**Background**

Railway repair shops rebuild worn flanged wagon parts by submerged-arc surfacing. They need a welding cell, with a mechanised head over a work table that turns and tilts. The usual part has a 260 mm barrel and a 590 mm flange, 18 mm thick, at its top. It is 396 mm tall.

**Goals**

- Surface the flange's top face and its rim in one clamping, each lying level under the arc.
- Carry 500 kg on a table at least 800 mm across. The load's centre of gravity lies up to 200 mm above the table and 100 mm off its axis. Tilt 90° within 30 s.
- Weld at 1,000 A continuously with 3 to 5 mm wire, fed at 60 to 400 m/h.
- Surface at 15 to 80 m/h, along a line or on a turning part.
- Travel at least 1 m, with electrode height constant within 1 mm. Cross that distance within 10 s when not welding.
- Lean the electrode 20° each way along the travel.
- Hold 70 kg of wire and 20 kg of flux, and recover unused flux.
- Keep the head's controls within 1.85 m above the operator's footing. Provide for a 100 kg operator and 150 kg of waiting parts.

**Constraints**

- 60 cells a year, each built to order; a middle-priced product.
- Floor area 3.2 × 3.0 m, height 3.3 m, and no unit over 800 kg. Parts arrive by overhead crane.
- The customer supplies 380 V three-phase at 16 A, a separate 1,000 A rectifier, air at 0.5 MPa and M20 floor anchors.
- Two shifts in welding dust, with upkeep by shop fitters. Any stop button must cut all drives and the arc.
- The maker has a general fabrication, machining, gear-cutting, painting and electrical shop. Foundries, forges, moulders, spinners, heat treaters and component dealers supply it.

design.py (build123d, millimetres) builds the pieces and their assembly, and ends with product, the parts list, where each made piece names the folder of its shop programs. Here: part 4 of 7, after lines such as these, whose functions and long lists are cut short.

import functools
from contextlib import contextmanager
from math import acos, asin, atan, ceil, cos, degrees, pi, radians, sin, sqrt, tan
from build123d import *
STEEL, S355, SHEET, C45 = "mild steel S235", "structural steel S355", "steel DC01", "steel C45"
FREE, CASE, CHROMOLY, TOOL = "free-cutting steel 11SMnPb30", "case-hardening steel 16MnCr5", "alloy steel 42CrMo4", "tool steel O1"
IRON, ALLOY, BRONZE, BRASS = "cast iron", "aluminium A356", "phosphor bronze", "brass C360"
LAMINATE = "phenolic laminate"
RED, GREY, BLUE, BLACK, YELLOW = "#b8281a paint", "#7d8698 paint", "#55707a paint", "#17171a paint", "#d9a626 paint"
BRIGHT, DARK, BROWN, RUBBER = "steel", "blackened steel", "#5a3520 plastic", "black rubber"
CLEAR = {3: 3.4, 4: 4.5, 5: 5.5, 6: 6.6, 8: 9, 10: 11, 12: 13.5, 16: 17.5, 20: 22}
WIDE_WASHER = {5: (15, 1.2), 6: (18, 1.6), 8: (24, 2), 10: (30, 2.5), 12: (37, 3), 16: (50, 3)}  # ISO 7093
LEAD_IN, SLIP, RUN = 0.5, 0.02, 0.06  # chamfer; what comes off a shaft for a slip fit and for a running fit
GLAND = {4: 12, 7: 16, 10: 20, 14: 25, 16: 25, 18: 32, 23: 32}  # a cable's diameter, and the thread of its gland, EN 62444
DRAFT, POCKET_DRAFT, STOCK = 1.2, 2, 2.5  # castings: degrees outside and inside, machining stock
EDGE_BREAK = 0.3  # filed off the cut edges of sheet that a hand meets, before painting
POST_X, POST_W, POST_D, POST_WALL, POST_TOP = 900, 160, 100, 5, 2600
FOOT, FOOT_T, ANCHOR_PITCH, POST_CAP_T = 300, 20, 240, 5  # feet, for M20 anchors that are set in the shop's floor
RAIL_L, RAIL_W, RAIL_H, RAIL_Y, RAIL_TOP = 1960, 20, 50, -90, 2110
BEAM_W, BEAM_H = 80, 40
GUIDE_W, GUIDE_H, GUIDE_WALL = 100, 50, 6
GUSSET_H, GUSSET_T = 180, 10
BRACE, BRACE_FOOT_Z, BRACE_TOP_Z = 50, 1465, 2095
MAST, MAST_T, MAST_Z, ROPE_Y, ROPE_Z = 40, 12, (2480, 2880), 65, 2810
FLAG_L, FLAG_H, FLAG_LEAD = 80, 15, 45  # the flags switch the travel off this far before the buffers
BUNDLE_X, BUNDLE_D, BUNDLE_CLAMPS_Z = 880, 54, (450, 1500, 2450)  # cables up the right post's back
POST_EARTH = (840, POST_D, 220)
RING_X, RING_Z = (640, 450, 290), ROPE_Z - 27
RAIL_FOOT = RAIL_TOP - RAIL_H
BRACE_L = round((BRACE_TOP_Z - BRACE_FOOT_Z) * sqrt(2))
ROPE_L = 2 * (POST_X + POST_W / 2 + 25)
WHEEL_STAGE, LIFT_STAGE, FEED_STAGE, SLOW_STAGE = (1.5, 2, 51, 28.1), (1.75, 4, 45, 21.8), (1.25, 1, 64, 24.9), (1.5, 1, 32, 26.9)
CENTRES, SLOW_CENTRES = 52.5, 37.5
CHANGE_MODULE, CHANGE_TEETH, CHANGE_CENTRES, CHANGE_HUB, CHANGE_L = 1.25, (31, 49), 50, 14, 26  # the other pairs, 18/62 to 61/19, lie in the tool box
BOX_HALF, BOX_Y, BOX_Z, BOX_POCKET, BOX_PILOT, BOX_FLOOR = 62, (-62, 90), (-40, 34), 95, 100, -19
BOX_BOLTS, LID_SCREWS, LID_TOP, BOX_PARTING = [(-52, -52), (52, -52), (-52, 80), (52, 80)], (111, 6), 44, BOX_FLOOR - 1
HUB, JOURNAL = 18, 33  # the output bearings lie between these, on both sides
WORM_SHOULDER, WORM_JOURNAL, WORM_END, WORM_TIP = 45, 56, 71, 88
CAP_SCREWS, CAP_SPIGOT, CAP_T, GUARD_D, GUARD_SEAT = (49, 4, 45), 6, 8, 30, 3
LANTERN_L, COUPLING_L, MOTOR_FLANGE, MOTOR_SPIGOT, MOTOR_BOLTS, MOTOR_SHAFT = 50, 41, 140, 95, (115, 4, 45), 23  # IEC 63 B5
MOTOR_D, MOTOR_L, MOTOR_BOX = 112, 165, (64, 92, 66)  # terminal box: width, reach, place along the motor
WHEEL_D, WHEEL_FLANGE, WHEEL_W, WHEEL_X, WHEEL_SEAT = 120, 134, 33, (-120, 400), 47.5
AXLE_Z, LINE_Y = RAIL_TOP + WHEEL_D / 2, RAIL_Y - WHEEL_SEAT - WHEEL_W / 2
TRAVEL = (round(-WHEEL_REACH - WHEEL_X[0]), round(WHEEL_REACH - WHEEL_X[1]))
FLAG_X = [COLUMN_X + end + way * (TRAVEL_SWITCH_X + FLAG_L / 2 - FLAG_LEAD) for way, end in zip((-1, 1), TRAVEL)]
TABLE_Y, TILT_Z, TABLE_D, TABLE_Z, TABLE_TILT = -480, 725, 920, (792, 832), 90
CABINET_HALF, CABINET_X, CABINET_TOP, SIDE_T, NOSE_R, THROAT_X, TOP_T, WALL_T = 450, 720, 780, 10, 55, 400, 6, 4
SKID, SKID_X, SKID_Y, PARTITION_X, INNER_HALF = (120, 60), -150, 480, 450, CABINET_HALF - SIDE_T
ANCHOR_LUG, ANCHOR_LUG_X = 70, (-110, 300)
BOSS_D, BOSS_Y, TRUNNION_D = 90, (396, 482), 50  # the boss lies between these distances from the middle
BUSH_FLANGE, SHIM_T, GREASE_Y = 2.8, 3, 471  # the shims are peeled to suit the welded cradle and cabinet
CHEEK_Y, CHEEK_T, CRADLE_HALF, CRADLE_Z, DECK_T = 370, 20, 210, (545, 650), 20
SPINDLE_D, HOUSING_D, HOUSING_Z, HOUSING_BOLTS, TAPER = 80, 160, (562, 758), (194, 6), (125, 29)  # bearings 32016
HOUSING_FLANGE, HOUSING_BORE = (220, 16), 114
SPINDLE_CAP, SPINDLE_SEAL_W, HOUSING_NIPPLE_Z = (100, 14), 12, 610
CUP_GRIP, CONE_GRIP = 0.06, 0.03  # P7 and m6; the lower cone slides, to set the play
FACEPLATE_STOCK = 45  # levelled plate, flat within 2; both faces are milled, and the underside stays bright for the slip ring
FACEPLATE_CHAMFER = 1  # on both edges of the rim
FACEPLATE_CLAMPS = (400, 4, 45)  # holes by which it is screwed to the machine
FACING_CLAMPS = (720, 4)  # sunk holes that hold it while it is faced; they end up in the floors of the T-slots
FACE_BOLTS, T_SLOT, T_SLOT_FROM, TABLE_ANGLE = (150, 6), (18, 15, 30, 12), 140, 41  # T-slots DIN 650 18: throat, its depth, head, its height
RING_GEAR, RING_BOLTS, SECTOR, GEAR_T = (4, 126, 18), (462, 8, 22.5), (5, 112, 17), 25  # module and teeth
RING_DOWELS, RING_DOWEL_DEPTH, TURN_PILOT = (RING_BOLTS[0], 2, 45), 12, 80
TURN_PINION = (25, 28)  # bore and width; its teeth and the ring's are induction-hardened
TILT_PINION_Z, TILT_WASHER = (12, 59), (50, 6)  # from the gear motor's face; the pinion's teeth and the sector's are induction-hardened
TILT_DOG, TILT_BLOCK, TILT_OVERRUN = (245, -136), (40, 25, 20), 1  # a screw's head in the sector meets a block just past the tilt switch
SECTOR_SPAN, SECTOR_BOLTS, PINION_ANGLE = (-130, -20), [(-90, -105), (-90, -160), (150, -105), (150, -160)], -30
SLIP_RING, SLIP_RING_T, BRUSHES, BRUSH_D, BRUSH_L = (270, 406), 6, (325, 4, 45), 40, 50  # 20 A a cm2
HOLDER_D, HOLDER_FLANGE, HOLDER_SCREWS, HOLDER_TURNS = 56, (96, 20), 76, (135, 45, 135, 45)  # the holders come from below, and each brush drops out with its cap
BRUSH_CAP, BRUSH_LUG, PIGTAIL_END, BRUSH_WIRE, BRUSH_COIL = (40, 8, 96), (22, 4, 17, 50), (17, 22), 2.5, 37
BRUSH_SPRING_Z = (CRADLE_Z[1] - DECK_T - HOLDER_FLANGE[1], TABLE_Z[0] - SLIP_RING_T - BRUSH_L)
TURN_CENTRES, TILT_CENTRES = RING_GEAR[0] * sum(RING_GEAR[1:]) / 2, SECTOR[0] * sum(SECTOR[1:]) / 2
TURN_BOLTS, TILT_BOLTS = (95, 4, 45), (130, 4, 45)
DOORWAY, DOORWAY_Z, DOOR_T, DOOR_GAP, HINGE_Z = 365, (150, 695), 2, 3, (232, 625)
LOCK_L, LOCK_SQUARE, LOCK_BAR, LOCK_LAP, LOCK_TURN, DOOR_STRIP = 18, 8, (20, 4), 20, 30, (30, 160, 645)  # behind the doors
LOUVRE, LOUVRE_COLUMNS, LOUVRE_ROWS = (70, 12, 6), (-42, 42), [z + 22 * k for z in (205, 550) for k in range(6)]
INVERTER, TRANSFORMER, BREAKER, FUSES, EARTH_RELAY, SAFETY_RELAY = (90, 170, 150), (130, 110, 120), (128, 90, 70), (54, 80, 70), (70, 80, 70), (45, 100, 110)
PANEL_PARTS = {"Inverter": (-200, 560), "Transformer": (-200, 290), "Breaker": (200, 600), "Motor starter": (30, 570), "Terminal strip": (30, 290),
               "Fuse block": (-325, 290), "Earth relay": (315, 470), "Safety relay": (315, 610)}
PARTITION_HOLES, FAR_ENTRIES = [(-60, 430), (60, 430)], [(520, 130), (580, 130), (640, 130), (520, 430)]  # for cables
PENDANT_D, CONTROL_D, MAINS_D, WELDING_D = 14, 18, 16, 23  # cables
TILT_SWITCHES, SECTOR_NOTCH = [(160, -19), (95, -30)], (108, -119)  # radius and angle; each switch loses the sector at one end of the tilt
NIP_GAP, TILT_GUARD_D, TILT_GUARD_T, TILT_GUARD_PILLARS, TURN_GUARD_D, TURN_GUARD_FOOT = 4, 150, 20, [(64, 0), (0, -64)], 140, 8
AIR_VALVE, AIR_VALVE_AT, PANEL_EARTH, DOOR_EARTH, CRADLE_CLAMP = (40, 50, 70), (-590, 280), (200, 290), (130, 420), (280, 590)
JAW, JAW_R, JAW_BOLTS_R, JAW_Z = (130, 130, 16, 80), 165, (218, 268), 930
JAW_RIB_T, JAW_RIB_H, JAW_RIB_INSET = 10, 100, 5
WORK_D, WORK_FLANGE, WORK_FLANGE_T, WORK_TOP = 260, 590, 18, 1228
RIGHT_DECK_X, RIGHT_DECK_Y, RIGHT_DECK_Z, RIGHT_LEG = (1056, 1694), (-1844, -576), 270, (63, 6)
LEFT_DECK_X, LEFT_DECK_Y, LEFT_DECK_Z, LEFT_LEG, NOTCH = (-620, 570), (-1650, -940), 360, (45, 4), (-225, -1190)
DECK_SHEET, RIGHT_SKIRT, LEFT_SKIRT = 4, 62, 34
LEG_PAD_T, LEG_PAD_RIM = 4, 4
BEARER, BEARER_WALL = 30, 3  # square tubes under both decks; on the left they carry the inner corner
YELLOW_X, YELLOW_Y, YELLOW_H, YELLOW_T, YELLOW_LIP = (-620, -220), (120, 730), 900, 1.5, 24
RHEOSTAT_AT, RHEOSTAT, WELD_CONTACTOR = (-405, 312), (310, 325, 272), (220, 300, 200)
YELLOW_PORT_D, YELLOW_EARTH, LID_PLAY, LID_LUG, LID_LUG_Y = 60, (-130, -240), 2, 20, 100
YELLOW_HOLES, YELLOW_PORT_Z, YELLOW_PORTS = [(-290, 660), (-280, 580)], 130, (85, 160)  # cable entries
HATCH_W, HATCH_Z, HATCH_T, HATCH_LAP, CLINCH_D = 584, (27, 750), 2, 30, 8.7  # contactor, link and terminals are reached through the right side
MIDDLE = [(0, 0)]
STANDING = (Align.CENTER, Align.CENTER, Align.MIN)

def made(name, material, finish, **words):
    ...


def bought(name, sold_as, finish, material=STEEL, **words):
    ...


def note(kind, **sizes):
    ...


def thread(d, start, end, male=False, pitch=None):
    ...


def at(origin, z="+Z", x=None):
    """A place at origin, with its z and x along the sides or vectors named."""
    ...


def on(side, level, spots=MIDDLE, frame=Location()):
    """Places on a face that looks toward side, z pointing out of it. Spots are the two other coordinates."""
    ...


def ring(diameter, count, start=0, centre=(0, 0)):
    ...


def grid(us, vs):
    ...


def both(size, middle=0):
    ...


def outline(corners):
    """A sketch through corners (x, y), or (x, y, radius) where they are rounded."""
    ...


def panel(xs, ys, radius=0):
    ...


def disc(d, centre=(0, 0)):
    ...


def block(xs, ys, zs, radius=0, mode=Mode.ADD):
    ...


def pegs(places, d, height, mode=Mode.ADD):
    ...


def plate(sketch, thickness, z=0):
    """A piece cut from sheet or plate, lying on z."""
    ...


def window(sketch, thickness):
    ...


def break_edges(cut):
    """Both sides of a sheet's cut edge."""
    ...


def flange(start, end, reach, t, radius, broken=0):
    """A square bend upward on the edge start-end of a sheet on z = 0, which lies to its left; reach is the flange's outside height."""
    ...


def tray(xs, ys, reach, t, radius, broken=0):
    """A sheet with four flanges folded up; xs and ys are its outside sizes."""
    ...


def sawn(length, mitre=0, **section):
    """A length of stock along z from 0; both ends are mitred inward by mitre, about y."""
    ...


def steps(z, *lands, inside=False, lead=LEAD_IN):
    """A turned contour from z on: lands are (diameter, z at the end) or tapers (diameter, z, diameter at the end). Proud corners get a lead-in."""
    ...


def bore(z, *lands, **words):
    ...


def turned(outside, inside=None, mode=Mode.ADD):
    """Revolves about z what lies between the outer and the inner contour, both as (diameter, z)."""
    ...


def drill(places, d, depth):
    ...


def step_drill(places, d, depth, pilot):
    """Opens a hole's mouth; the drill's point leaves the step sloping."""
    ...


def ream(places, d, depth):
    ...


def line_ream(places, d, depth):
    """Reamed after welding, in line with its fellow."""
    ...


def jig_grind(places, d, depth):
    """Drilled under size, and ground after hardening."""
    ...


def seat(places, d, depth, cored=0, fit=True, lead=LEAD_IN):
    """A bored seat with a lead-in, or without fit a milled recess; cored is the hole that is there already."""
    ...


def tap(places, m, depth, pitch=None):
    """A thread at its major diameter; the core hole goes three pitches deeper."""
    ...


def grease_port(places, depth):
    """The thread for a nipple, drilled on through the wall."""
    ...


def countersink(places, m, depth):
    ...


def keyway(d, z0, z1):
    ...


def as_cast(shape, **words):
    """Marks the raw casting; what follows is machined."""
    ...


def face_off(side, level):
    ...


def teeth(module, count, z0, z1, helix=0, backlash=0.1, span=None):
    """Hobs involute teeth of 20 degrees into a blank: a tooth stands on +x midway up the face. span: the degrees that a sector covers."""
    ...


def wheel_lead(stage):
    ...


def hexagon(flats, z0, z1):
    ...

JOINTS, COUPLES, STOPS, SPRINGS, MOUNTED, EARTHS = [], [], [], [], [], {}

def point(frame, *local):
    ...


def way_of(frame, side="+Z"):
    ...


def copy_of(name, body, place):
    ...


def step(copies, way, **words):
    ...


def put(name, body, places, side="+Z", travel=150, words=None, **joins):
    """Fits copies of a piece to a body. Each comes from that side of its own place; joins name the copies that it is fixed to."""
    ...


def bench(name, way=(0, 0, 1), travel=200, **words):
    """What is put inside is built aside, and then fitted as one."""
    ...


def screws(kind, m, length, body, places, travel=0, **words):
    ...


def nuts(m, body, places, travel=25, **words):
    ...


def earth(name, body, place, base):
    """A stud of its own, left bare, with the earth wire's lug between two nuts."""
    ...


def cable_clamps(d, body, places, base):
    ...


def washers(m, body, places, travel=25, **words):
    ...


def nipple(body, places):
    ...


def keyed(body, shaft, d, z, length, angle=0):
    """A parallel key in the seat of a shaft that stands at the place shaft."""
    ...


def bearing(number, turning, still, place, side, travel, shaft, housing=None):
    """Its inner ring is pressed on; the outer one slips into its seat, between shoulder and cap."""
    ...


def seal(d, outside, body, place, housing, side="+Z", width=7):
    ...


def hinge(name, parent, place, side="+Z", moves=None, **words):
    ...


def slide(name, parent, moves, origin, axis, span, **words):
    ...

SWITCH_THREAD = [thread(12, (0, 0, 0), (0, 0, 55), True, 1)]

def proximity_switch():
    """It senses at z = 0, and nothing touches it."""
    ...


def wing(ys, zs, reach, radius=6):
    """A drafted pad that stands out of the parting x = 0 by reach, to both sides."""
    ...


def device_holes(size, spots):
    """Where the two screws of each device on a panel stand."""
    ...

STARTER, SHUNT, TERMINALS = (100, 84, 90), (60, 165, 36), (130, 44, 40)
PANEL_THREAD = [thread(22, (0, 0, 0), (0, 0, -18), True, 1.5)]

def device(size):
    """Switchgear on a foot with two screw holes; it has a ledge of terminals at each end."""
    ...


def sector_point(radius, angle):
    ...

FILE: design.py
@made("Trunnion boss", STEEL, GREY)
def make_trunnion_boss():
    with BuildPart() as p:
        turned(steps(BOSS_Y[0], (BOSS_D, BOSS_Y[1]), lead=1), bore(BOSS_Y[0], (59.4, BOSS_Y[1]), lead=0.8))
        seat(on("+Z", BOSS_Y[1]), 60, BOSS_Y[1] - BOSS_Y[0], cored=59.4, lead=0)  # bored after welding, in line with its fellow
        tap(on("+Y", BOSS_D / 2, [(0, GREASE_Y)]), 8, 16)
    return p.part


@made("Trunnion bush", BRONZE, "bronze")
def make_trunnion_bush():
    start, end, (before, after) = BOSS_Y[0] - BUSH_FLANGE, BOSS_Y[1] - 2, both(3, GREASE_Y)
    with BuildPart() as p:
        turned(steps(start, (76, BOSS_Y[0]), (60.09, before), (57, after), (60.09, end)), bore(start, (TRUNNION_D + 0.08, end)))  # the bore closes to size in the press
        drill(on("+Y", 57 / 2, [(0, GREASE_Y)]), 4, 4)  # from the cup to the pin's groove
    return p.part


@bought("Trunnion shim", "laminated shim ring 50 x 76 x 3", "brass", "brass C260")
def make_trunnion_shim():
    with BuildPart() as p:
        extrude(disc(76) - disc(TRUNNION_D + 0.2), SHIM_T)
    return p.part


@bought("Grease cup", "grease cup M8", "zinc steel", threads=[thread(8, (0, 0, 0), (0, 0, -8), True)])
def make_grease_cup():
    with BuildPart() as p:
        turned(steps(-8, (8, 0), (12, 8), (20, 28)))
    return p.part


@made("Skid", STEEL, GREY)
def make_skid():
    with BuildPart() as p:
        sawn(CABINET_X - SKID_X, type="box", w=SKID[0], h=SKID[1], wall=5, r=8)
    return p.part


@made("Anchor lug", STEEL, GREY)
def make_anchor_lug():
    with BuildPart() as p:
        plate(panel(both(ANCHOR_LUG / 2), both(ANCHOR_LUG / 2), 4), FOOT_T)
        drill(on("+Z", FOOT_T), CLEAR[20], FOOT_T)
    return p.part


@made("Cross member", STEEL, GREY)
def make_cross_member():
    with BuildPart() as p:
        sawn(2 * SKID_Y - SKID[0], type="box", w=SKID[0], h=SKID[1], wall=5, r=8)
    return p.part


@made("Cabinet floor", STEEL, GREY)
def make_cabinet_floor():
    with BuildPart() as p:
        plate(panel((PARTITION_X, CABINET_X), both(INNER_HALF)), WALL_T)
    return p.part


PANEL_SIZES = {"Inverter": INVERTER, "Transformer": TRANSFORMER, "Breaker": BREAKER, "Motor starter": STARTER, "Terminal strip": TERMINALS, "Fuse block": FUSES, "Earth relay": EARTH_RELAY, "Safety relay": SAFETY_RELAY}


@made("Partition", STEEL, GREY)
def make_partition():
    with BuildPart() as p:
        plate(panel(both(INNER_HALF), (SKID[1] + WALL_T, CABINET_TOP)), WALL_T)
        for spot, d in zip(PARTITION_HOLES, (GLAND[PENDANT_D] + 0.5, 36)):
            drill(on("+Z", WALL_T, [spot]), d, WALL_T)
        tap(on("+Z", WALL_T, [spot for name, size in PANEL_SIZES.items() for spot in device_holes(size, [PANEL_PARTS[name]])]), 4, WALL_T)
    return p.part


@made("Door frame", STEEL, GREY)
def make_door_frame():
    with BuildPart() as p:
        plate(panel(both(INNER_HALF), (SKID[1] + WALL_T, CABINET_TOP)), WALL_T)
        window(panel(both(DOORWAY), DOORWAY_Z, 2), WALL_T)
        break_edges(p.edges(Select.LAST))
    return p.part


@made("Door stop", STEEL, GREY)
def make_door_stop():
    with BuildPart() as p:
        plate(panel(both(60), (DOORWAY_Z[1] - 40, DOORWAY_Z[1] + 25)), WALL_T)
    return p.part


@bought("Door magnet", "pot magnet 20 x 2, self-adhesive", "zinc steel")
def make_door_magnet():
    with BuildPart() as p:
        extrude(disc(20), WALL_T - DOOR_T)
    return p.part


@made("Cabinet top", STEEL, GREY)
def make_cabinet_top():
    x, y, strip = CABINET_X + 12, CABINET_HALF + 12, CABINET_HALF - 40
    with BuildPart() as p:
        plate(outline([(60, -y), (x, -y, 8), (x, y, 8), (60, y), (60, y - 30), (PARTITION_X - 5, y - 30, 10), (PARTITION_X - 5, -strip, 10), (60, -strip)]), TOP_T)
        break_edges(p.edges())
    return p.part


def door(handle):
    """x runs across the door from its middle, y is the height above the floor; the louvres open downward."""
    (length, width, high), half = LOUVRE, (DOORWAY - 1.5 * DOOR_GAP) / 2
    plate(panel(both(half), (DOORWAY_Z[0] + DOOR_GAP, DOORWAY_Z[1] - 2 * DOOR_GAP)), DOOR_T)
    break_edges(edges())
    spots = grid(LOUVRE_COLUMNS, LOUVRE_ROWS)
    note("louvres", spots=spots, size=LOUVRE)
    base = [(x * length / 2, y * width / 2, 0) for x, y in ((-1, -1), (1, -1), (1, 1), (-1, 1))]
    ridge = [(x * (length / 2 - high), -width / 2, high) for x in (-1, 1)]
    sides = (base, [base[0], base[1], ridge[1], ridge[0]], [base[1], base[2], ridge[1]], [base[2], base[3], ridge[0], ridge[1]], [base[3], base[0], ridge[0]])
    hood = Solid(Shell([Face(Wire.make_polygon(side)) for side in sides])).fix()
    add([Pos(*spot, DOOR_T) * hood for spot in spots])
    add([Pos(*spot, 0) * hood for spot in spots], mode=Mode.SUBTRACT)
    if handle:
        drill(on("+Z", DOOR_T, [handle]), 22.5, DOOR_T)


HANDLE = (20, 441)


@made("Left door", SHEET, GREY)
def make_left_door():
    with BuildPart() as p:
        door(None)
    return p.part


@made("Right door", SHEET, GREY)
def make_right_door():
    with BuildPart() as p:
        door(HANDLE)
    return p.part


LOCK = "cabinet handle with cylinder lock, M22 body, square spindle 8"
LOCK_BACK = LOCK_L + 0.5  # from the door's face to the bar


@bought("Door lock", LOCK, DARK, "zinc", threads=[thread(22, (0, 0, 0), (0, 0, -LOCK_L), True, 1.5)])
def make_door_lock():
    with BuildPart() as p:
        turned(steps(-LOCK_L, (22, 0), (28, 4)), bore(-LOCK_L, (14.1, 4), lead=0))
    return p.part


@bought("Door handle", LOCK, DARK, "zinc", threads=[thread(5, (0, 0, 0.5 - LOCK_BACK - LOCK_BAR[1]), (0, 0, -10))])
def make_door_handle():
    end = 0.5 - LOCK_BACK - LOCK_BAR[1]
    with BuildPart() as p:
        turned(steps(-LOCK_BACK, (14, 4.1), (18, 24)))
        block(both(6), (-14, 34), (14, 24), 4)
        block(both(LOCK_SQUARE / 2), both(LOCK_SQUARE / 2), (end, -LOCK_BACK), 1)
        drill(on("-Z", end), 5, -10 - end)
        block(both(1), both(4), (20, 24), mode=Mode.SUBTRACT)  # the key's slot
    return p.part


@made("Lock bar", STEEL, "zinc steel")
def make_lock_bar():
    """Upright, its ends lie behind the door frame; turned, they pass through the doorway."""
    w, t = LOCK_BAR
    with BuildPart() as p:
        plate(panel(both(w / 2), (DOORWAY_Z[0] - LOCK_LAP - HANDLE[1], DOORWAY_Z[1] + LOCK_LAP - HANDLE[1]), 8), t)
        window(panel(both(LOCK_SQUARE / 2 + 0.1), both(LOCK_SQUARE / 2 + 0.1), 0.5), t)
    return p.part


@made("Lock keeper", STEEL, GREY)
def make_lock_keeper():
    with BuildPart() as p:
        sawn(LOCK_L - WALL_T, type="rect", w=40, h=LOCK_LAP)
    return p.part


@made("Door strip", SHEET, GREY)
def make_door_strip():
    """On the left door's edge; the right door shuts over it."""
    w, low, high = DOOR_STRIP
    with BuildPart() as p:
        plate(panel(both(w / 2), (low, high), 3), DOOR_T)
    return p.part


HINGE = "weld-on hinge 12 x 60"


@bought("Hinge pin", HINGE, GREY)
def make_hinge_pin():
    with BuildPart() as p:
        turned(steps(-30, (12, 0), (6, 20), (9, 23), lead=0))
        block((-6, -3), (-18, -2), (-30, 0))
    return p.part


@bought("Hinge eye", HINGE, GREY)
def make_hinge_eye():
    with BuildPart() as p:
        turned(steps(0, (12, 30), lead=0), bore(0, (6.1, 19.9), (9.1, 23.1), (0, 30), lead=0))
        block((-6, -3.2), (2, 18), (0, 30))
    return p.part


@bought("Speed meter", "round panel meter 55, 10 V, table speed", "#d8dcc8 plastic", "ABS", grams=110, threads=[thread(46, (0, 0, 0), (0, 0, -20), True, 1.5)])
def make_speed_meter():
    with BuildPart() as p:
        turned(steps(-45, (43, -20), (46, 0), (56, 10), lead=1), bore(-45, (0, 8), (46, 10), lead=0))
    return p.part


@bought("Meter ring", "ring nut M46 x 1.5", "black plastic", "PA6", threads=[thread(46, (0, 0, 0), (0, 0, 6), False, 1.5)])
def make_meter_ring():
    with BuildPart() as p:
        turned(steps(0, (55, 6)), bore(0, (46, 6), lead=0))
    return p.part


@bought("Mains switch", "cam switch 22 mm, 380 V 16 A, three poles", "black plastic", "ABS", grams=150, threads=PANEL_THREAD)
def make_mains_switch():
    with BuildPart() as p:
        turned(steps(-48, (20, -18), (22, 0), (30, 12), lead=0.8))
        block(both(23), both(35), (0, 5), 3)
        block(both(5), both(22), (12, 26), 4)
    return p.part


@made("Name plate", "aluminium 5052-H32", "#2a3170 paint")
def make_name_plate():
    with BuildPart() as p:
        plate(panel(both(50), both(22), 3), 1)
    return p.part


@made("Data plate", "aluminium 5052-H32", "#6f7a55 paint")
def make_data_plate():
    with BuildPart() as p:
        plate(panel(both(47), both(42), 3), 1)
    return p.part


@bought("Inverter", "frequency inverter 380 V 0.75 kW with safe torque off", "dark grey plastic", "ABS V0", grams=1400)
def make_inverter():
    with BuildPart() as p:
        device(INVERTER)
    return p.part


@bought("Transformer", "control transformer with rectifier, 380 V to 24 V 6 A", DARK, grams=4200)
def make_transformer():
    with BuildPart() as p:
        device(TRANSFORMER)
    return p.part


@bought("Breaker", "circuit breaker 380 V 16 A, three poles, with two 24 V line contactors in series, each with a mirror contact", "white plastic", "PA6 V0", grams=1000)
def make_breaker():
    with BuildPart() as p:
        device(BREAKER)
    return p.part


@bought("Fuse block", "fuse holder, three poles: two of 1 A for the transformer's 380 V, one of 6 A for its 24 V", "white plastic", "PA6 V0", grams=200)
def make_fuse_block():
    with BuildPart() as p:
        device(FUSES)
    return p.part


@bought("Earth relay", "stray welding current relay for the earth wire, 24 V, trips at 10 A", "grey plastic", "PA6 V0", grams=300)
def make_earth_relay():
    with BuildPart() as p:
        device(EARTH_RELAY)
    return p.part


@bought("Safety relay", "safety relay 24 V, two channels and a feedback loop, four make contacts", "grey plastic", "PA6 V0", grams=300)
def make_safety_relay():
    with BuildPart() as p:
        device(SAFETY_RELAY)
    return p.part


@bought("Air valve", "solenoid valve 2/2, 24 V 8 W, 1 MPa", DARK, "brass C360", grams=450)
def make_air_valve():
    with BuildPart() as p:
        device(AIR_VALVE)
        pegs([at((0, 0, 22), side) for side in ("+X", "-X")], 10, 45)
    return p.part


@bought("Tilt switch", "inductive proximity switch M12, two-wire, 24 V 200 mA, 4 mm range, normally open", "brass", "brass C360", grams=40, threads=SWITCH_THREAD)
def make_tilt_switch():
    with BuildPart() as p:
        proximity_switch()
    return p.part


PENDANT_AT, PENDANT = (625, -895), (170, 70, 62)


@bought("Pendant", "pendant station with three buttons, speed knob and a latching stop with two break contacts, 24 V 2 A", "#2b211f plastic", "ABS", grams=700)
def make_pendant():
    with BuildPart() as p:
        block(both(PENDANT[0] / 2), both(PENDANT[1] / 2), (0, PENDANT[2]), 8)
        pegs(on("+Z", PENDANT[2], grid((-60, -30, 0, 30, 60), [0])), 22, 6)
        pegs(on("-X", -PENDANT[0] / 2, [(0, 34)]), 30, 14)
    return p.part


# ---------------------------------------------------------------- cradle and table


@made("Trunnion pin", C45, DARK)
def make_trunnion_pin():
    with BuildPart() as p:
        turned(steps(CHEEK_Y + 0.5, (40 - SLIP, CHEEK_Y + CHEEK_T), (TRUNNION_D - RUN, GREASE_Y - 3), (TRUNNION_D - 3, GREASE_Y + 3),
                     (TRUNNION_D - RUN, BOSS_Y[1] + SHIM_T), (62, BOSS_Y[1] + SHIM_T + 6)))
        tap(on("-Z", CHEEK_Y + 0.5), 16, 32)
    return p.part


def cheek(corner=0):
    """x and y from the tilt axis."""
    low, deck = CRADLE_Z[0] - TILT_Z, CRADLE_Z[1] - TILT_Z
    plate(outline([(-CRADLE_HALF, low), (CRADLE_HALF, low, corner), (CRADLE_HALF, deck), (70, deck, 20), (42, 48, 38), (-42, 48, 38), (-70, deck, 20), (-CRADLE_HALF, deck)]), CHEEK_T)
    line_ream(on("+Z", CHEEK_T), 40, CHEEK_T)


@made("Near cheek", STEEL, GREY)
def make_near_cheek():
    with BuildPart() as p:
        cheek()
    return p.part


@made("Far cheek", STEEL, GREY)
def make_far_cheek():
    with BuildPart() as p:
        cheek(25)  # its corner passes the pinion
        tap(on("+Z", CHEEK_T, SECTOR_BOLTS), 12, CHEEK_T)
    return p.part


def holder_screws():
    return [spot for centre, angle in zip(ring(*BRUSHES), HOLDER_TURNS) for spot in ring(HOLDER_SCREWS, 2, angle, centre)]


@made("Cradle deck", STEEL, GREY)
def make_cradle_deck():
    x, y, reach = CRADLE_HALF, CHEEK_Y, TURN_CENTRES + 85
    with BuildPart() as p:
        plate(outline([(-x, -y), (x, -y), (x, -110), (reach, -80, 15), (reach, 80, 15), (x, 80), (x, y), (-x, y)]), DECK_T)
        seat(on("+Z", DECK_T), HOUSING_D, DECK_T)
        seat(on("+Z", DECK_T, [(TURN_CENTRES, 0)]), TURN_PILOT, DECK_T)
        tap(on("+Z", DECK_T, ring(*HOUSING_BOLTS)), 10, DECK_T)
        tap(on("+Z", DECK_T, holder_screws()), 6, DECK_T)
        drill(on("+Z", DECK_T, ring(*BRUSHES)), HOLDER_D + 1, DECK_T)
        drill(on("+Z", DECK_T, ring(*TURN_BOLTS, (TURN_CENTRES, 0))), CLEAR[8], DECK_T)
    return p.part


@made("Cradle wall", STEEL, GREY)
def make_cradle_wall():
    with BuildPart() as p:
        sawn(2 * CHEEK_Y, type="rect", w=CRADLE_Z[1] - CRADLE_Z[0] - DECK_T, h=12)
    return p.part


@made("Tilt sector", CHROMOLY, DARK)
def make_tilt_sector():
    module, count, _ = SECTOR
    tip, (notch, angle) = module * (count / 2 + 1), SECTOR_NOTCH
    relief = disc(160) + (disc(2 * notch) & outline([(0, 0), sector_point(tip, angle), sector_point(tip, angle - 40)]))
    with BuildPart() as p:
        plate((disc(2 * tip) & outline([(0, 0), *[sector_point(2 * tip, a) for a in (SECTOR_SPAN[0] - 12, -75, SECTOR_SPAN[1])]])) - relief, GEAR_T)
        drill(on("+Z", GEAR_T, SECTOR_BOLTS), CLEAR[12], GEAR_T)
        tap(on("-Z", 0, [sector_point(*TILT_DOG)]), 16, GEAR_T)
        teeth(module, count, 0, GEAR_T, backlash=0.3, span=(360 + SECTOR_SPAN[0] - 15, 360 + SECTOR_SPAN[1] + 3))
    return p.part


def pinion(module, count, d, width):
    turned(steps(0, (module * (count + 2), width)), bore(0, (d, width)))
    keyway(d, 0, width)
    teeth(module, count, 0, width, backlash=0.25)


@made("Tilt pinion", CHROMOLY, DARK)
def make_tilt_pinion():
    with BuildPart() as p:
        pinion(SECTOR[0], SECTOR[2], 35, TILT_PINION_Z[1] - TILT_PINION_Z[0])
    return p.part


@made("Pinion washer", STEEL, DARK)
def make_pinion_washer():
    d, t = TILT_WASHER
    with BuildPart() as p:
        plate(disc(d), t)
        drill(on("+Z", t), CLEAR[12], t)
    return p.part


@made("Table pinion", CHROMOLY, DARK)
def make_table_pinion():
    with BuildPart() as p:
        pinion(RING_GEAR[0], RING_GEAR[2], *TURN_PINION)
    return p.part


def swept(gears, which, centre=(0, 0)):
    """What the wheel (1) or the pinion (2) sweeps, with a gap that no finger enters."""
    return disc(gears[0] * (gears[which] + 2) + 2 * NIP_GAP, centre)


@made("Tilt guard", STEEL, GREY)
def make_tilt_guard():
    """A crescent round the pinion, which fills both nips."""
    with BuildPart() as p:
        plate(disc(TILT_GUARD_D) - swept(SECTOR, 2) - swept(SECTOR, 1, sector_point(-TILT_CENTRES, PINION_ANGLE)), TILT_GUARD_T)
        drill(on("+Z", TILT_GUARD_T, TILT_GUARD_PILLARS), CLEAR[6], TILT_GUARD_T)
    return p.part


TURN_GUARD_SCREWS = [spot for spot in ring(*TURN_BOLTS) if spot[0] > 0]


@made("Guard foot", STEEL, GREY)
def make_guard_foot():
    with BuildPart() as p:
        plate((disc(TURN_GUARD_D + 12) & panel((-42, 80), both(80))) - disc(40), TURN_GUARD_FOOT)
        countersink(on("+Z", TURN_GUARD_FOOT, TURN_GUARD_SCREWS), 8, TURN_GUARD_FOOT)
    return p.part


@made("Nip block", STEEL, GREY)
def make_nip_block():
    with BuildPart() as p:
        plate((disc(TURN_GUARD_D) & panel((-40, 15), (0, 80))) - swept(RING_GEAR, 2) - swept(RING_GEAR, 1, (-TURN_CENTRES, 0)), GEAR_T)
    return p.part


@made("Ring gear", CHROMOLY, DARK)
def make_ring_gear():
    module, count, _ = RING_GEAR
    with BuildPart() as p:
        plate(disc(module * (count + 2)) - disc(RING_BOLTS[0] - 36), GEAR_T)
        drill(on("+Z", GEAR_T, ring(*RING_BOLTS)), CLEAR[10], GEAR_T)
        jig_grind(on("+Z", GEAR_T, ring(*RING_DOWELS)), 8, GEAR_T)
        teeth(module, count, 0, GEAR_T, backlash=0.25)
    return p.part


def finned_motor(place, d, length):
    """The outside of a flange motor that stands on place, with its terminal box toward x."""
    pegs([place], d + 10, 12)
    pegs([place], d - 16, length - 50)
    pegs([place * Pos(0, 0, length - 55)], d, 55)
    with Locations(place * Pos(0, 0, 25)), PolarLocations(d / 2 - 6, 20):
        Box(12, 3, length - 80, align=STANDING)
    with Locations(place * Pos(d / 2 + 8, 0, 70)):
        Box(44, 70, 70)


TURN_SET = "worm gear motor size 63, 100:1, 380 V 0.55 kW 1400 rpm, for inverter duty"
TURN_MOTOR = at((63, 85, 52), "+Y", "-X")


@bought("Turn gear motor", TURN_SET, "#3c5a78 paint", ALLOY, grams=13500, threads=[thread(8, (*spot, z0), (*spot, z1)) for spot in ring(*TURN_BOLTS) for z0, z1 in ((0, 16), (103, 87))])
def make_turn_gear_motor():
    with BuildPart() as p:
        block((-72, 102), both(72), (0, 103), 14)
        pegs(on("-Z", 0), TURN_PILOT - SLIP, 3)
        pegs([TURN_MOTOR * Pos(0, 0, -14)], 70, 14)
        finned_motor(TURN_MOTOR * Rot(0, 0, 25), 130, 215)
        drill(on("-Z", 0, ring(*TURN_BOLTS)) + on("+Z", 103, ring(*TURN_BOLTS)), 8, 16)
        drill(on("+Z", 103), 35.1, 20)
        drill(on("+Z", 83), 100, 50)
    return p.part


@bought("Turn output", TURN_SET, BRIGHT, grams=2200)
def make_turn_output():
    with BuildPart() as p:
        turned(steps(33.1, (99, 82.9), (35, 112), (25.06, 140)))
        block((8, 15.5), both(4), (114, 138))
    return p.part


TILT_SET = "double worm gear motor sizes 50 and 90, 300:1, 380 V 0.55 kW 1400 rpm"
TILT_MOTOR = at((92, -150, -95), "-Y", "-X")


@bought("Tilt gear motor", TILT_SET, "#3c5a78 paint", ALLOY, grams=23000, threads=[thread(10, (*spot, 0), (*spot, -18)) for spot in ring(*TILT_BOLTS)])
def make_tilt_gear_motor():
    with BuildPart() as p:
        block((-103, 135), both(103), (-124, 0), 52)
        block((40, 145), (-150, -80), (-145, -45), 8)
        pegs(on("+Z", 0), 100, 6)
        finned_motor(TILT_MOTOR, 112, 215)
        drill(on("+Z", 0, ring(*TILT_BOLTS)), 10, 18)
        drill(on("+Z", 6), 45.1, 36)
        drill(on("+Z", -30), 150, 60)
    return p.part


@bought("Tilt output", TILT_SET, BRIGHT, grams=5200, threads=[thread(12, (0, 0, 58.5), (0, 0, 32))])
def make_tilt_output():
    with BuildPart() as p:
        turned(steps(-89.9, (149, -30.1), (45, TILT_PINION_Z[0]), (35 - SLIP, 58.5)))
        block((12, 20.5), both(5), (TILT_PINION_Z[0] + 1, 58))
        drill(on("+Z", 58.5), 12, 26.5)
    return p.part


@made("Spindle housing", IRON, GREY)
def make_spindle_housing():
    (low, high), deck, skirt, (flange_d, flange_t) = HOUSING_Z, CRADLE_Z[1], HOUSING_Z[0] - SPINDLE_CAP[1], HOUSING_FLANGE
    ends, rim = (skirt - STOCK - 1.5, high + STOCK + 1.5), (deck - STOCK - 2, deck + flange_t + STOCK + 2)
    with BuildPart() as p:
        for d, zs in ((HOUSING_D + 2 * STOCK, ends), (flange_d + 2 * STOCK, rim)):
            add(Pos(0, 0, zs[0]) * Solid.make_cylinder(d / 2, zs[1] - zs[0]) & wing(both(d), zs, d / 2 + 1))
        fillet(p.edges(Select.NEW), 3)
        solid, core = p.part, [(HOUSING_BORE - 2 * STOCK, z) for z in ends]
        pegs(on("+Z", ends[0]), core[0][0], ends[1] - ends[0], Mode.SUBTRACT)
        as_cast(p.part, pull="+X", solid=solid, core=core)
        turned(steps(skirt, (HOUSING_D - 4, deck - DECK_T - 5), (HOUSING_D - 0.2, deck), (flange_d, deck + flange_t), (HOUSING_D - 4, high), lead=1),
               bore(skirt, (TAPER[0] - CUP_GRIP, low + TAPER[1]), (HOUSING_BORE, high - 13 - TAPER[1]), (TAPER[0] - CUP_GRIP, high)), Mode.INTERSECT)
        drill(on("+Z", deck + flange_t, ring(*HOUSING_BOLTS)), CLEAR[10], flange_t)
        grease_port(on("-Y", 2 - HOUSING_D / 2, [(0, HOUSING_NIPPLE_Z)]), 22)
    return p.part


TAPER_SET = "taper roller bearing 32016 X"


@bought("Bearing cup", TAPER_SET, BRIGHT, grams=400)
def make_bearing_cup():
    with BuildPart() as p:
        turned(steps(0, (TAPER[0], 22), lead=1), [(108.1, 0), (120.1, 22)])
    return p.part


@bought("Bearing cone", TAPER_SET, BRIGHT, grams=880)
def make_bearing_cone():
    with BuildPart() as p:
        turned([(108, 0), (120, 22), (102, 23), (102, TAPER[1])], bore(0, (SPINDLE_D, TAPER[1]), lead=1))
    return p.part


@made("Spindle", C45, BRIGHT)
def make_spindle():
    (low, high), top = HOUSING_Z, TABLE_Z[0]
    with BuildPart() as p:
        turned(steps(low + 0.5, (SPINDLE_D - SLIP, high - 21 - TAPER[1]), (SPINDLE_D - 2, high - 15 - TAPER[1]), (SPINDLE_D + CONE_GRIP, high - 13), (98, high - 8), (TAPER[0] - 2, high + 4), (184, top), (50 - SLIP, top + 12), lead=1))  # the step of 123 is the labyrinth
        tap(on("+Z", top, ring(*FACE_BOLTS)), 12, 24)
        tap(on("-Z", low + 0.5, ring(48, 3)), 10, 25)
    return p.part


@made("Spindle cap", STEEL, DARK)
def make_spindle_cap():
    """The lip seal runs on its rim."""
    d, t = SPINDLE_CAP
    with BuildPart() as p:
        turned(steps(0, (d, t), lead=1))
        drill(on("+Z", t, ring(48, 3)), CLEAR[10], t)
    return p.part


SLIP_SCREWS = (SLIP_RING[1] - 20, 8, 22.5)


@made("Faceplate", STEEL, DARK)
def make_faceplate():
    t, (throat, neck, head, high) = TABLE_Z[1] - TABLE_Z[0], T_SLOT
    skin, clamps = (FACEPLATE_STOCK - t) / 2, ring(*FACING_CLAMPS)
    with BuildPart() as p:
        plate(disc(TABLE_D), FACEPLATE_STOCK, -skin)
        drill(on("+Z", t + skin, clamps), CLEAR[6], FACEPLATE_STOCK)
        step_drill(on("+Z", t + skin, clamps) + on("-Z", -skin, clamps), throat - 0.5, skin + 5, CLEAR[6])
        face_off("+Z", t)
        face_off("-Z", 0)
        note("rim", places=on("+Z", t) + on("-Z", 0), d=TABLE_D, size=FACEPLATE_CHAMFER)
        chamfer(p.edges().filter_by(GeomType.CIRCLE).group_by(SortBy.RADIUS)[-1], FACEPLATE_CHAMFER)
        drill(on("+Z", t), 48, t)
        seat(on("+Z", t), 50, t, cored=48)
        countersink(on("+Z", t, ring(*FACE_BOLTS)), 12, t)
        drill(on("+Z", t, ring(*FACEPLATE_CLAMPS)), CLEAR[6], t)
        tap(on("-Z", 0, ring(*RING_BOLTS)), 10, 19)
        ream(on("-Z", 0, ring(*RING_DOWELS)), 8, RING_DOWEL_DEPTH)
        tap(on("-Z", 0, ring(*SLIP_SCREWS)), 6, 13)
        note("t-slots", count=4, start=T_SLOT_FROM, end=TABLE_D / 2, top=t, size=T_SLOT)
        for k in range(4):
            for width, top, depth in ((throat, t, neck + high), (head, t - neck, high)):
                extrude(Rot(0, 0, 90 * k) * Pos(0, 0, top) * panel((T_SLOT_FROM - width / 2, TABLE_D), both(width / 2), width / 2 - 1e-3), depth, dir=(0, 0, -1), mode=Mode.SUBTRACT)
    return p.part


@made("Slip ring", "copper", "copper")
def make_slip_ring():
    with BuildPart() as p:
        plate(disc(SLIP_RING[1]) - disc(SLIP_RING[0]), SLIP_RING_T)
        countersink(on("+Z", SLIP_RING_T, ring(SLIP_SCREWS[0], SLIP_SCREWS[1], -SLIP_SCREWS[2])), 6, SLIP_RING_T)
    return p.part


@made("Brush holder", LAMINATE, BROWN)
def make_brush_holder():
    """Its flange lies under the deck, with the cap's seat at z = 0."""
    top, t = TABLE_Z[0] - SLIP_RING_T - 4 - BRUSH_SPRING_Z[0], HOLDER_FLANGE[1]
    with BuildPart() as p:
        turned(steps(0, HOLDER_FLANGE, (HOLDER_D, top)), bore(0, (BRUSH_D + 0.3, top), lead=0))
        drill(on("-Z", 0, ring(HOLDER_SCREWS, 2)), CLEAR[6], t)
        tap(on("-Z", 0, ring(HOLDER_SCREWS, 2, 90)), 6, t - 6)
    return p.part


@made("Brush cap", BRASS, "brass")
def make_brush_cap():
    """The spring's seat, and the terminal between the brush's pigtail and its cable."""
    w, t, length = BRUSH_CAP
    with BuildPart() as p:
        sawn(length, type="rect", w=w, h=t)
        drill(on("+Y", t / 2, [(0, length / 2)]), CLEAR[10], t)
        drill(on("+Y", t / 2, grid([0], both(HOLDER_SCREWS / 2, length / 2))), CLEAR[6], t)
    return p.part


@bought("Pigtail end", "the brush's hexagon terminal 17 with an M10 thread, crimped on its pigtail", "copper", "copper", threads=[thread(10, (0, 0, 0), (0, 0, PIGTAIL_END[1] - 6))])
def make_pigtail_end():
    flats, high = PIGTAIL_END
    with BuildPart() as p:
        hexagon(flats, 0, high)
        drill(on("-Z", 0), 10, high - 6)
    return p.part


@bought("Brush lug", "copper cable lug 70 mm2 for M10", "copper", "copper")
def make_brush_lug():
    w, t, barrel, reach = BRUSH_LUG
    with BuildPart() as p:
        extrude(panel((-w / 2, reach / 2), both(w / 2), 5) - disc(10.5), t)
        pegs([at((reach - 30, 0, barrel / 2), "+X")], barrel, 30)
    return p.part


@bought("Brush", "copper-graphite brush 40 x 50 with pigtail, 330 A", "copper", "copper", grams=360)
def make_brush():
    with BuildPart() as p:
        turned(steps(0, (BRUSH_D, BRUSH_L), lead=1))
    return p.part


@made("Brush spring", "spring steel", BRIGHT)
def make_brush_spring():
    length = BRUSH_SPRING_Z[1] - BRUSH_SPRING_Z[0]
    with BuildPart() as p:
        note("spring", wire=BRUSH_WIRE, outer=BRUSH_COIL, active_coils=16, free_length=length + 58, fitted_length=length)  # 35 N, and 23 N on a brush worn by 20
        extrude(disc(BRUSH_COIL) - disc(BRUSH_COIL - 2 * BRUSH_WIRE), length)
    return p.part


@made("Jaw", S355, DARK)
def make_jaw():
    """An angle: x runs outward from the work, y up."""
    high, foot, wall, width = JAW
    with BuildPart() as p:
        sawn(width, type="angle", w=foot, h=high, wall=wall)
        drill(on("+Y", wall, [(r - JAW_R, width / 2) for r in JAW_BOLTS_R]), CLEAR[16], wall)
        tap(on("+X", wall, [(JAW_Z - TABLE_Z[1], width / 2)]), 16, wall)
    return p.part


@made("Jaw rib", S355, DARK)
def make_jaw_rib():
    _, foot, wall, _ = JAW
    with BuildPart() as p:
        plate(outline([(wall, wall), (foot - 5, wall), (foot - 5, wall + 8), (wall + 8, JAW_RIB_H), (wall, JAW_RIB_H)]), JAW_RIB_T)
    return p.part


@bought("T-nut", "T-slot nut DIN 508 18 x M16", DARK, threads=[thread(16, (0, 0, 10), (0, 0, -10))])
def make_t_nut():
    with BuildPart() as p:
        block(both(14), both(14), (-10, 0))
        block(both(14), both(8.85), (0, 10))
        drill(on("+Z", 10), 16, 20)
    return p.part


@bought("Thrust pad", "hardened thrust pad 32 with a serrated face, for an M16 clamp screw", DARK)
def make_thrust_pad():
    with BuildPart() as p:
        turned([(32, 0), (32, 5), (22, 14)], bore(0, (0, 6), (16, 14), lead=0))
    return p.part


@bought("Workpiece", "flanged wagon part, the customer's", "#3a2622 paint", "cast steel", prop=True)
def make_workpiece():
    high = WORK_TOP - TABLE_Z[1]
    with BuildPart() as p:
        turned(steps(0, (WORK_D, high - WORK_FLANGE_T), (WORK_FLANGE, high), lead=3), bore(0, (WORK_D - 40, high), lead=3))
    return p.part

# ---------------------------------------------------------------- platforms and contactor cabinet


@made("Right deck", STEEL, BLUE)
def make_right_deck():
    """Folded upside down, like the left one."""
    with BuildPart() as p:
        tray(RIGHT_DECK_X, (-RIGHT_DECK_Y[1], -RIGHT_DECK_Y[0]), RIGHT_SKIRT, DECK_SHEET, DECK_SHEET, EDGE_BREAK)
    return p.part


@made("Right leg", STEEL, BLUE)
def make_right_leg():
    with BuildPart() as p:
        sawn(RIGHT_DECK_Z - 2 - LEG_PAD_T, type="angle", w=RIGHT_LEG[0], h=RIGHT_LEG[0], wall=RIGHT_LEG[1])
    return p.part

@made("Left deck", STEEL, BLUE)
def make_left_deck():
    bend = 2 * DECK_SHEET
    x0, x1, xn = LEFT_DECK_X[0] + bend, LEFT_DECK_X[1] - bend, NOTCH[0] - bend
    y0, y1, yn = -LEFT_DECK_Y[1] + bend, -LEFT_DECK_Y[0] - bend, -NOTCH[1] + bend
    with BuildPart() as p:
        plate(outline([(x0, y0), (xn, y0), (xn, yn, 5), (x1, yn), (x1, y1), (x0, y1)]), DECK_SHEET)
        for start, end in (((x0, y0), (xn, y0)), ((xn, y0), (xn, yn - 6)), ((xn + LEFT_SKIRT + 6, yn), (x1, yn)), ((x1, yn), (x1, y1)), ((x1, y1), (x0, y1)), ((x0, y1), (x0, y0))):
            flange(start, end, LEFT_SKIRT, DECK_SHEET, DECK_SHEET, EDGE_BREAK)
    return p.part


@made("Left leg", STEEL, BLUE)
def make_left_leg():
    with BuildPart() as p:
        sawn(LEFT_DECK_Z - 2 - LEG_PAD_T, type="angle", w=LEFT_LEG[0], h=LEFT_LEG[0], wall=LEFT_LEG[1])
    return p.part


def leg_pad(leg):
    plate(panel(*[(-LEG_PAD_RIM, leg[0] + LEG_PAD_RIM)] * 2, 3), LEG_PAD_T)


@made("Right pad", STEEL, BLUE)
def make_right_pad():
    with BuildPart() as p:
        leg_pad(RIGHT_LEG)
    return p.part


@made("Left pad", STEEL, BLUE)
def make_left_pad():
    with BuildPart() as p:
        leg_pad(LEFT_LEG)
    return p.part


def bearer(start, end):
    sawn(end - start, type="box", w=BEARER, h=BEARER, wall=BEARER_WALL, r=5)


FRONT_BEARER_X, BEARER_Z = (LEFT_DECK_X[0] + 2 * DECK_SHEET, LEFT_DECK_X[1] - 2 * DECK_SHEET), LEFT_DECK_Z - DECK_SHEET - BEARER / 2
CROSS_BEARER_Y, BACK_BEARER_X = (LEFT_DECK_Y[0] + DECK_SHEET + BEARER, LEFT_DECK_Y[1] - 2 * DECK_SHEET), (NOTCH[0] - DECK_SHEET, FRONT_BEARER_X[1])
RIGHT_BEARER_X = (RIGHT_DECK_X[0] + 2 * DECK_SHEET, RIGHT_DECK_X[1] - 2 * DECK_SHEET)
RIGHT_BEARER_Y = [RIGHT_DECK_Y[0] + k * (RIGHT_DECK_Y[1] - RIGHT_DECK_Y[0]) / 4 for k in (1, 2, 3)]


@made("Front bearer", STEEL, BLUE)
def make_front_bearer():
    with BuildPart() as p:
        bearer(*FRONT_BEARER_X)
    return p.part


@made("Cross bearer", STEEL, BLUE)
def make_cross_bearer():
    with BuildPart() as p:
        bearer(*CROSS_BEARER_Y)
    return p.part


@made("Back bearer", STEEL, BLUE)
def make_back_bearer():
    with BuildPart() as p:
        bearer(*BACK_BEARER_X)
    return p.part


@made("Right bearer", STEEL, BLUE)
def make_right_bearer():
    with BuildPart() as p:
        bearer(*RIGHT_BEARER_X)
    return p.part


@bought("Waiting part", "flanged wagon sleeve, the customer's", "#2a2422 paint", "cast steel", prop=True)
def make_waiting_part():
    with BuildPart() as p:
        turned(steps(0, (335, 16), (265, 344), (292, 360), lead=3), bore(0, (236, 360), lead=3))
    return p.part


YELLOW_W, YELLOW_L = YELLOW_X[1] - YELLOW_X[0] - 2 * YELLOW_T, YELLOW_Y[1] - YELLOW_Y[0] - 2 * YELLOW_T
YELLOW_AT = (sum(YELLOW_X) / 2, sum(YELLOW_Y) / 2)
LID_LUG_X = YELLOW_W / 2 - YELLOW_T - LID_LUG / 2


def yellow_wall():
    """Half of the cabinet's wall: a long side on z = 0, with the end folded up."""
    bend = 2 * YELLOW_T
    ys = (0, YELLOW_H - bend - YELLOW_T)
    plate(panel((YELLOW_T - YELLOW_L / 2, YELLOW_L / 2 - bend), ys), YELLOW_T)
    flange((YELLOW_L / 2 - bend, ys[0]), (YELLOW_L / 2 - bend, ys[1]), YELLOW_W, YELLOW_T, YELLOW_T)
    drill(on("+X", YELLOW_L / 2, grid([YELLOW_PORT_Z], YELLOW_PORTS)), YELLOW_PORT_D, YELLOW_T)


@made("Contactor wall", SHEET, YELLOW)
def make_contactor_wall():
    with BuildPart() as p:
        yellow_wall()
    return p.part


HATCH_SCREWS = grid(both((HATCH_W - HATCH_LAP) / 2), [HATCH_Z[0] + HATCH_LAP / 2 + k * (HATCH_Z[1] - HATCH_Z[0] - HATCH_LAP) / 3 for k in range(4)])


@made("Hatch wall", SHEET, YELLOW)
def make_hatch_wall():
    with BuildPart() as p:
        yellow_wall()
        window(panel(both(HATCH_W / 2 - HATCH_LAP), (HATCH_Z[0] + HATCH_LAP, HATCH_Z[1] - HATCH_LAP), 20), YELLOW_T)
        drill(on("+Z", YELLOW_T, HATCH_SCREWS), CLINCH_D, YELLOW_T)
    return p.part


@made("Contactor hatch", SHEET, YELLOW)
def make_contactor_hatch():
    with BuildPart() as p:
        plate(panel(both(HATCH_W / 2), HATCH_Z, 8), HATCH_T)
        break_edges(p.edges())
        drill(on("+Z", HATCH_T, HATCH_SCREWS), CLEAR[6], HATCH_T)
    return p.part


def yellow_tray(play=0):
    tray(both(YELLOW_W / 2 + YELLOW_T + play), both(YELLOW_L / 2 + YELLOW_T + play), YELLOW_LIP, YELLOW_T, YELLOW_T, EDGE_BREAK)


@made("Contactor floor", SHEET, YELLOW)
def make_contactor_floor():
    with BuildPart() as p:
        yellow_tray()
        drill(on("+Z", YELLOW_T, device_holes(WELD_CONTACTOR, MIDDLE)), 4, YELLOW_T)
    return p.part


@made("Contactor lid", SHEET, YELLOW)
def make_contactor_lid():
    with BuildPart() as p:
        yellow_tray(LID_PLAY)
        drill(on("+Z", YELLOW_T, [(x - YELLOW_AT[0], YELLOW_AT[1] - y) for x, y in YELLOW_HOLES]), 36, YELLOW_T)
        drill(on("+Z", YELLOW_T, grid(both(LID_LUG_X), [-LID_LUG_Y])), CLEAR[6], YELLOW_T)
    return p.part


@made("Lid lug", STEEL, YELLOW)
def make_lid_lug():
    with BuildPart() as p:
        sawn(LID_LUG, type="rect", w=LID_LUG, h=LID_LUG)
        tap(on("+Z", LID_LUG), 6, LID_LUG)
    return p.part


@bought("Welding contactor", "two-pole DC contactor 1000 A, 24 V coil, on its base with a changeover link", "dark grey plastic", "bakelite", grams=16000)
def make_welding_contactor():
    with BuildPart() as p:
        device(WELD_CONTACTOR)
    return p.part


@bought("Rheostat", "ballast rheostat for welding, 315 A", "#46282a paint", grams=27000)
def make_rheostat():
    w, length, high = RHEOSTAT
    with BuildPart() as p:
        block(both(w / 2), both(length / 2), (0, high), 6)
        extrude(Plane.XZ.offset(-6) * (panel(both(72), (high - 20, high + 42), 16) - panel(both(61), (high - 30, high + 31), 8)), 12)  # handle
        pegs(on("+Y", length / 2, [(w / 2 - 30, 150), (w / 2 - 30, 110)]), 22, 24)  # terminals
        pegs(on("+Y", length / 2, [(w / 2 - 14, 66)]), 16, 270)  # switch lever
    return p.part


# ---------------------------------------------------------------- assembly, in the order of the work

with bench("frame"):
    beam = put("Rail beam", "frame", at((-RAIL_L / 2, -BEAM_W / 2, RAIL_FOOT + BEAM_H / 2), "+X", "+Y"))
    rail = put("Rail", "frame", at((-RAIL_L / 2, RAIL_Y, RAIL_FOOT + RAIL_H / 2), "+X", "+Y"), "-X", weld=beam)
    posts = put("Post", "frame", [Pos(x, POST_D / 2, FOOT_T) for x in both(POST_X)], "+Y", weld=beam)
    with bench("guide", (0, -1, 0)):
        guide = put("Guide channel", "frame", at((-RAIL_L / 2, -GUIDE_W / 2, POST_TOP), "+X", "-Y"), weld=posts)
        put("Switch flag", "frame", [at((x - FLAG_L / 2, -GUIDE_W / 2, POST_TOP - GUIDE_WALL - FLAG_H / 2), "+X", "-Y") for x in FLAG_X], "+Y", weld=guide)
    for way, post in zip((-1, 1), posts):
        MOUNTED.append(put("Post foot", "frame", Pos(way * POST_X, POST_D / 2, 0), "-Z", weld=post))
        put("Post cap", "frame", Pos(way * POST_X, POST_D / 2, POST_TOP - POST_CAP_T), weld=post)
        put("Gusset", "frame", at((way * POST_X + GUSSET_T / 2, 0, RAIL_FOOT), "-X", "-Y"), "-Y", weld=[post, beam])
        put("Cable mast", "frame", at((way * (POST_X + POST_W / 2 + MAST_T / 2) - MAST_T / 2, ROPE_Y, 0), "+X", "+Y"), (0, 0, way), weld=post)
    inner_x = POST_X - POST_W / 2
    put("Knee brace", "frame", at((-inner_x, 0, BRACE_FOOT_Z), (1, 0, 1), (-1, 0, 1)) * Pos(0, 0, BRACE_L) * Rot(180, 0, 0), "+Y", weld=[posts[0], beam])
    put("Knee brace", "frame", at((inner_x, 0, BRACE_FOOT_Z), (-1, 0, 1), (1, 0, 1)), "+Y", weld=[posts[1], beam])
    cable_clamps(BUNDLE_D, "frame", on("+Y", POST_D, grid([BUNDLE_X], BUNDLE_CLAMPS_Z)), posts[1])
    earth("post", "frame", at(POST_EARTH, "+Y", "-Z"), posts[1])


def ring_at(k, travel):
    return min(round(k / 4 * travel), 50 * k)


with bench("festoon", (0, 1, 0), 60):
    put("Festoon wire", "frame", at((-ROPE_L / 2, ROPE_Y, ROPE_Z), "+X"))
    for k, x in reversed(list(enumerate(RING_X, 1))):
        put("Festoon ring", f"ring {k}", at((x, ROPE_Y, RING_Z), "+X"), travel=ROPE_L / 2)
        slide(f"ring {k}", "frame", f"ring {k}", (x, ROPE_Y, ROPE_Z), (1, 0, 0), [ring_at(k, end) for end in TRAVEL], slack=True, **({"after": {"ring 3": ring_at(3, TRAVEL[0])}} if k == 2 else {}))
nuts(6, "frame", [at((way * (POST_X + POST_W / 2 + MAST_T), ROPE_Y, ROPE_Z), (way, 0, 0)) for way in (-1, 1)])

FLIP = Rot(0, 180, 0)


def capped(cap, body, face, **words):
    """A cap on the face of a worm's bore, with its screws."""
    # A paper shim under it seals the box (greased, but for the travel reducer's oil bath) and sets the worm's end play; it isn't drawn
    copy = put(cap, body, face, travel=60, **words)
    screws("Cap screw", 6, 16, body, on("+Z", CAP_T, ring(*CAP_SCREWS), face))
    return copy


def sealed_cap(cap, body, face, name):
    with bench(name, way_of(face), 60):
        copy = put(cap, body, face)
        seal(15, 26, body, face * Pos(0, 0, -5), copy, "-Z")
    screws("Cap screw", 6, 16, body, on("+Z", CAP_T, ring(*CAP_SCREWS), face))


def motor_on(face, case, body, turning, shaft, name, box_angle):
    """Lantern, coupling and motor on the face of a worm's bore; the x of shaft is that of its key."""
    sealed_cap("Motor lantern", body, face, name + " lantern")
    put("Coupling", turning, shaft * Pos(0, 0, LANTERN_L - COUPLING_L), travel=60)
    flange_face = face * Pos(0, 0, LANTERN_L)
    copies = [copy_of(case, body, flange_face * Rot(0, 0, box_angle)), copy_of(case + " cowl", body, flange_face * Rot(0, 0, box_angle)), copy_of("Motor rotor", turning, shaft * Pos(0, 0, LANTERN_L))]
    step(copies, way_of(face), travel=40)
    screws("Cap screw", 8, 20, body, on("+Z", 10, ring(*MOTOR_BOLTS), flange_face), MOTOR_L + 15)
    return [copies[0], copies[2]], flange_face * Rot(0, 0, box_angle) * at((MOTOR_BOX[1] - 17, -MOTOR_BOX[0] / 2 - 12, MOTOR_BOX[2]), "-Y")


def end_washer(body, face):
    # Keys carry the torque; the screws in shaft ends are set in threadlocker, which isn't listed
    put("End washer", body, face, travel=20)
    screws("Sunk screw", 8, 20, body, face * Pos(0, 0, 6))


def output_shaft(name, shaft_piece, wheel_piece, stage, turning, still, frame, washer_side):
    """A worm wheel between its two bearings, built aside and twisted into mesh with the worm."""
    spin = frame * Rot(0, 0, 90)
    first, last = (spin * Pos(0, 0, HUB), spin * Pos(0, 0, -JOURNAL))[:: 1 if washer_side == "-Z" else -1]
    with bench(name, way_of(frame), 80, lead=wheel_lead(stage), at=point(frame, 0, 0, 0)):
        shaft = put(shaft_piece, turning, spin)
        bearing(6205, turning, still, first, washer_side, 80, shaft)
        keyed(turning, spin, 25, 0, 28)
        wheel = put(wheel_piece, turning, spin, washer_side, 60)
        bearing(6205, turning, still, last, washer_side, 30, shaft)
        end_washer(turning, on(washer_side, -JOURNAL if washer_side == "-Z" else JOURNAL, frame=spin)[0])
    return shaft, wheel


def lidded(lid_piece, body, frame):
    copy = put(lid_piece, body, frame, travel=90)
    screws("Cap screw", 5, 12, body, on("+Z", LID_TOP - 5.5, ring(*LID_SCREWS), frame))
    return copy


def worm_bearings(shaft, turning, still, axis, right=WORM_SHOULDER):
    bearing(6202, turning, still, axis * Pos(0, 0, -WORM_JOURNAL), "-Z", 60, shaft)
    bearing(6202, turning, still, axis * Pos(0, 0, right), "+Z", 140, shaft)


def change_pair(first, second):
    """The change gears on their shafts; first and second are (body, place of the bearing's outer face)."""
    gears = []
    for name, (body, face) in zip(("Change pinion", "Change gear"), (first, second)):
        gears.append(put(name, body, face, travel=40))
        washers(5, body, face * Pos(0, 0, CHANGE_L))
        screws("Cap screw", 5, 10, body, face * Pos(0, 0, CHANGE_L + WIDE_WASHER[5][1]))
    return gears


def wheel_box(side, x):
    """A worm box with its worm and axle; side is "left" or "right"."""
    frame = at((x, LINE_Y, AXLE_Z), "+Y", "+X")
    axis, wheel_body = frame * at((0, CENTRES, 0), "+X", "-Y"), side + " wheel"
    put("Worm box", "carriage", frame)
    nipple("carriage", on("+Y", BOX_Y[1] + 1, frame=frame))
    worm = put(side.title() + " worm", "line shaft", axis, travel=200)
    _, gear = output_shaft(side + " axle", "Axle", "Axle worm wheel", WHEEL_STAGE, wheel_body, "carriage", frame, "-Z")
    worm_bearings(worm, "line shaft", "carriage", axis)
    seal(30, 42, "carriage", frame * Pos(0, 0, LID_TOP - 7), lidded("Box lid", "carriage", frame))
    inward, outward = (axis * Pos(0, 0, BOX_HALF), axis * FLIP * Pos(0, 0, BOX_HALF))[:: 1 if side == "left" else -1]
    sealed_cap("Seal cap", "carriage", inward, side + " seal cap")
    keyed("line shaft", axis, 11, (WORM_END + WORM_TIP) / 2 * (1 if side == "left" else -1), 14)
    if side == "left":
        capped("Blind cap", "carriage", outward)
    hinge(wheel_body, "carriage", frame)
    return frame, worm, gear


def running_wheel(side, frame):
    spin, body = frame * Rot(0, 0, 90), side + " wheel"
    keyed(body, spin, 25, WHEEL_SEAT + WHEEL_W / 2, 28)
    wheel = put("Running wheel", body, spin * Pos(0, 0, WHEEL_SEAT), travel=50)
    end_washer(body, spin * Pos(0, 0, WHEEL_SEAT + WHEEL_W))
    return wheel
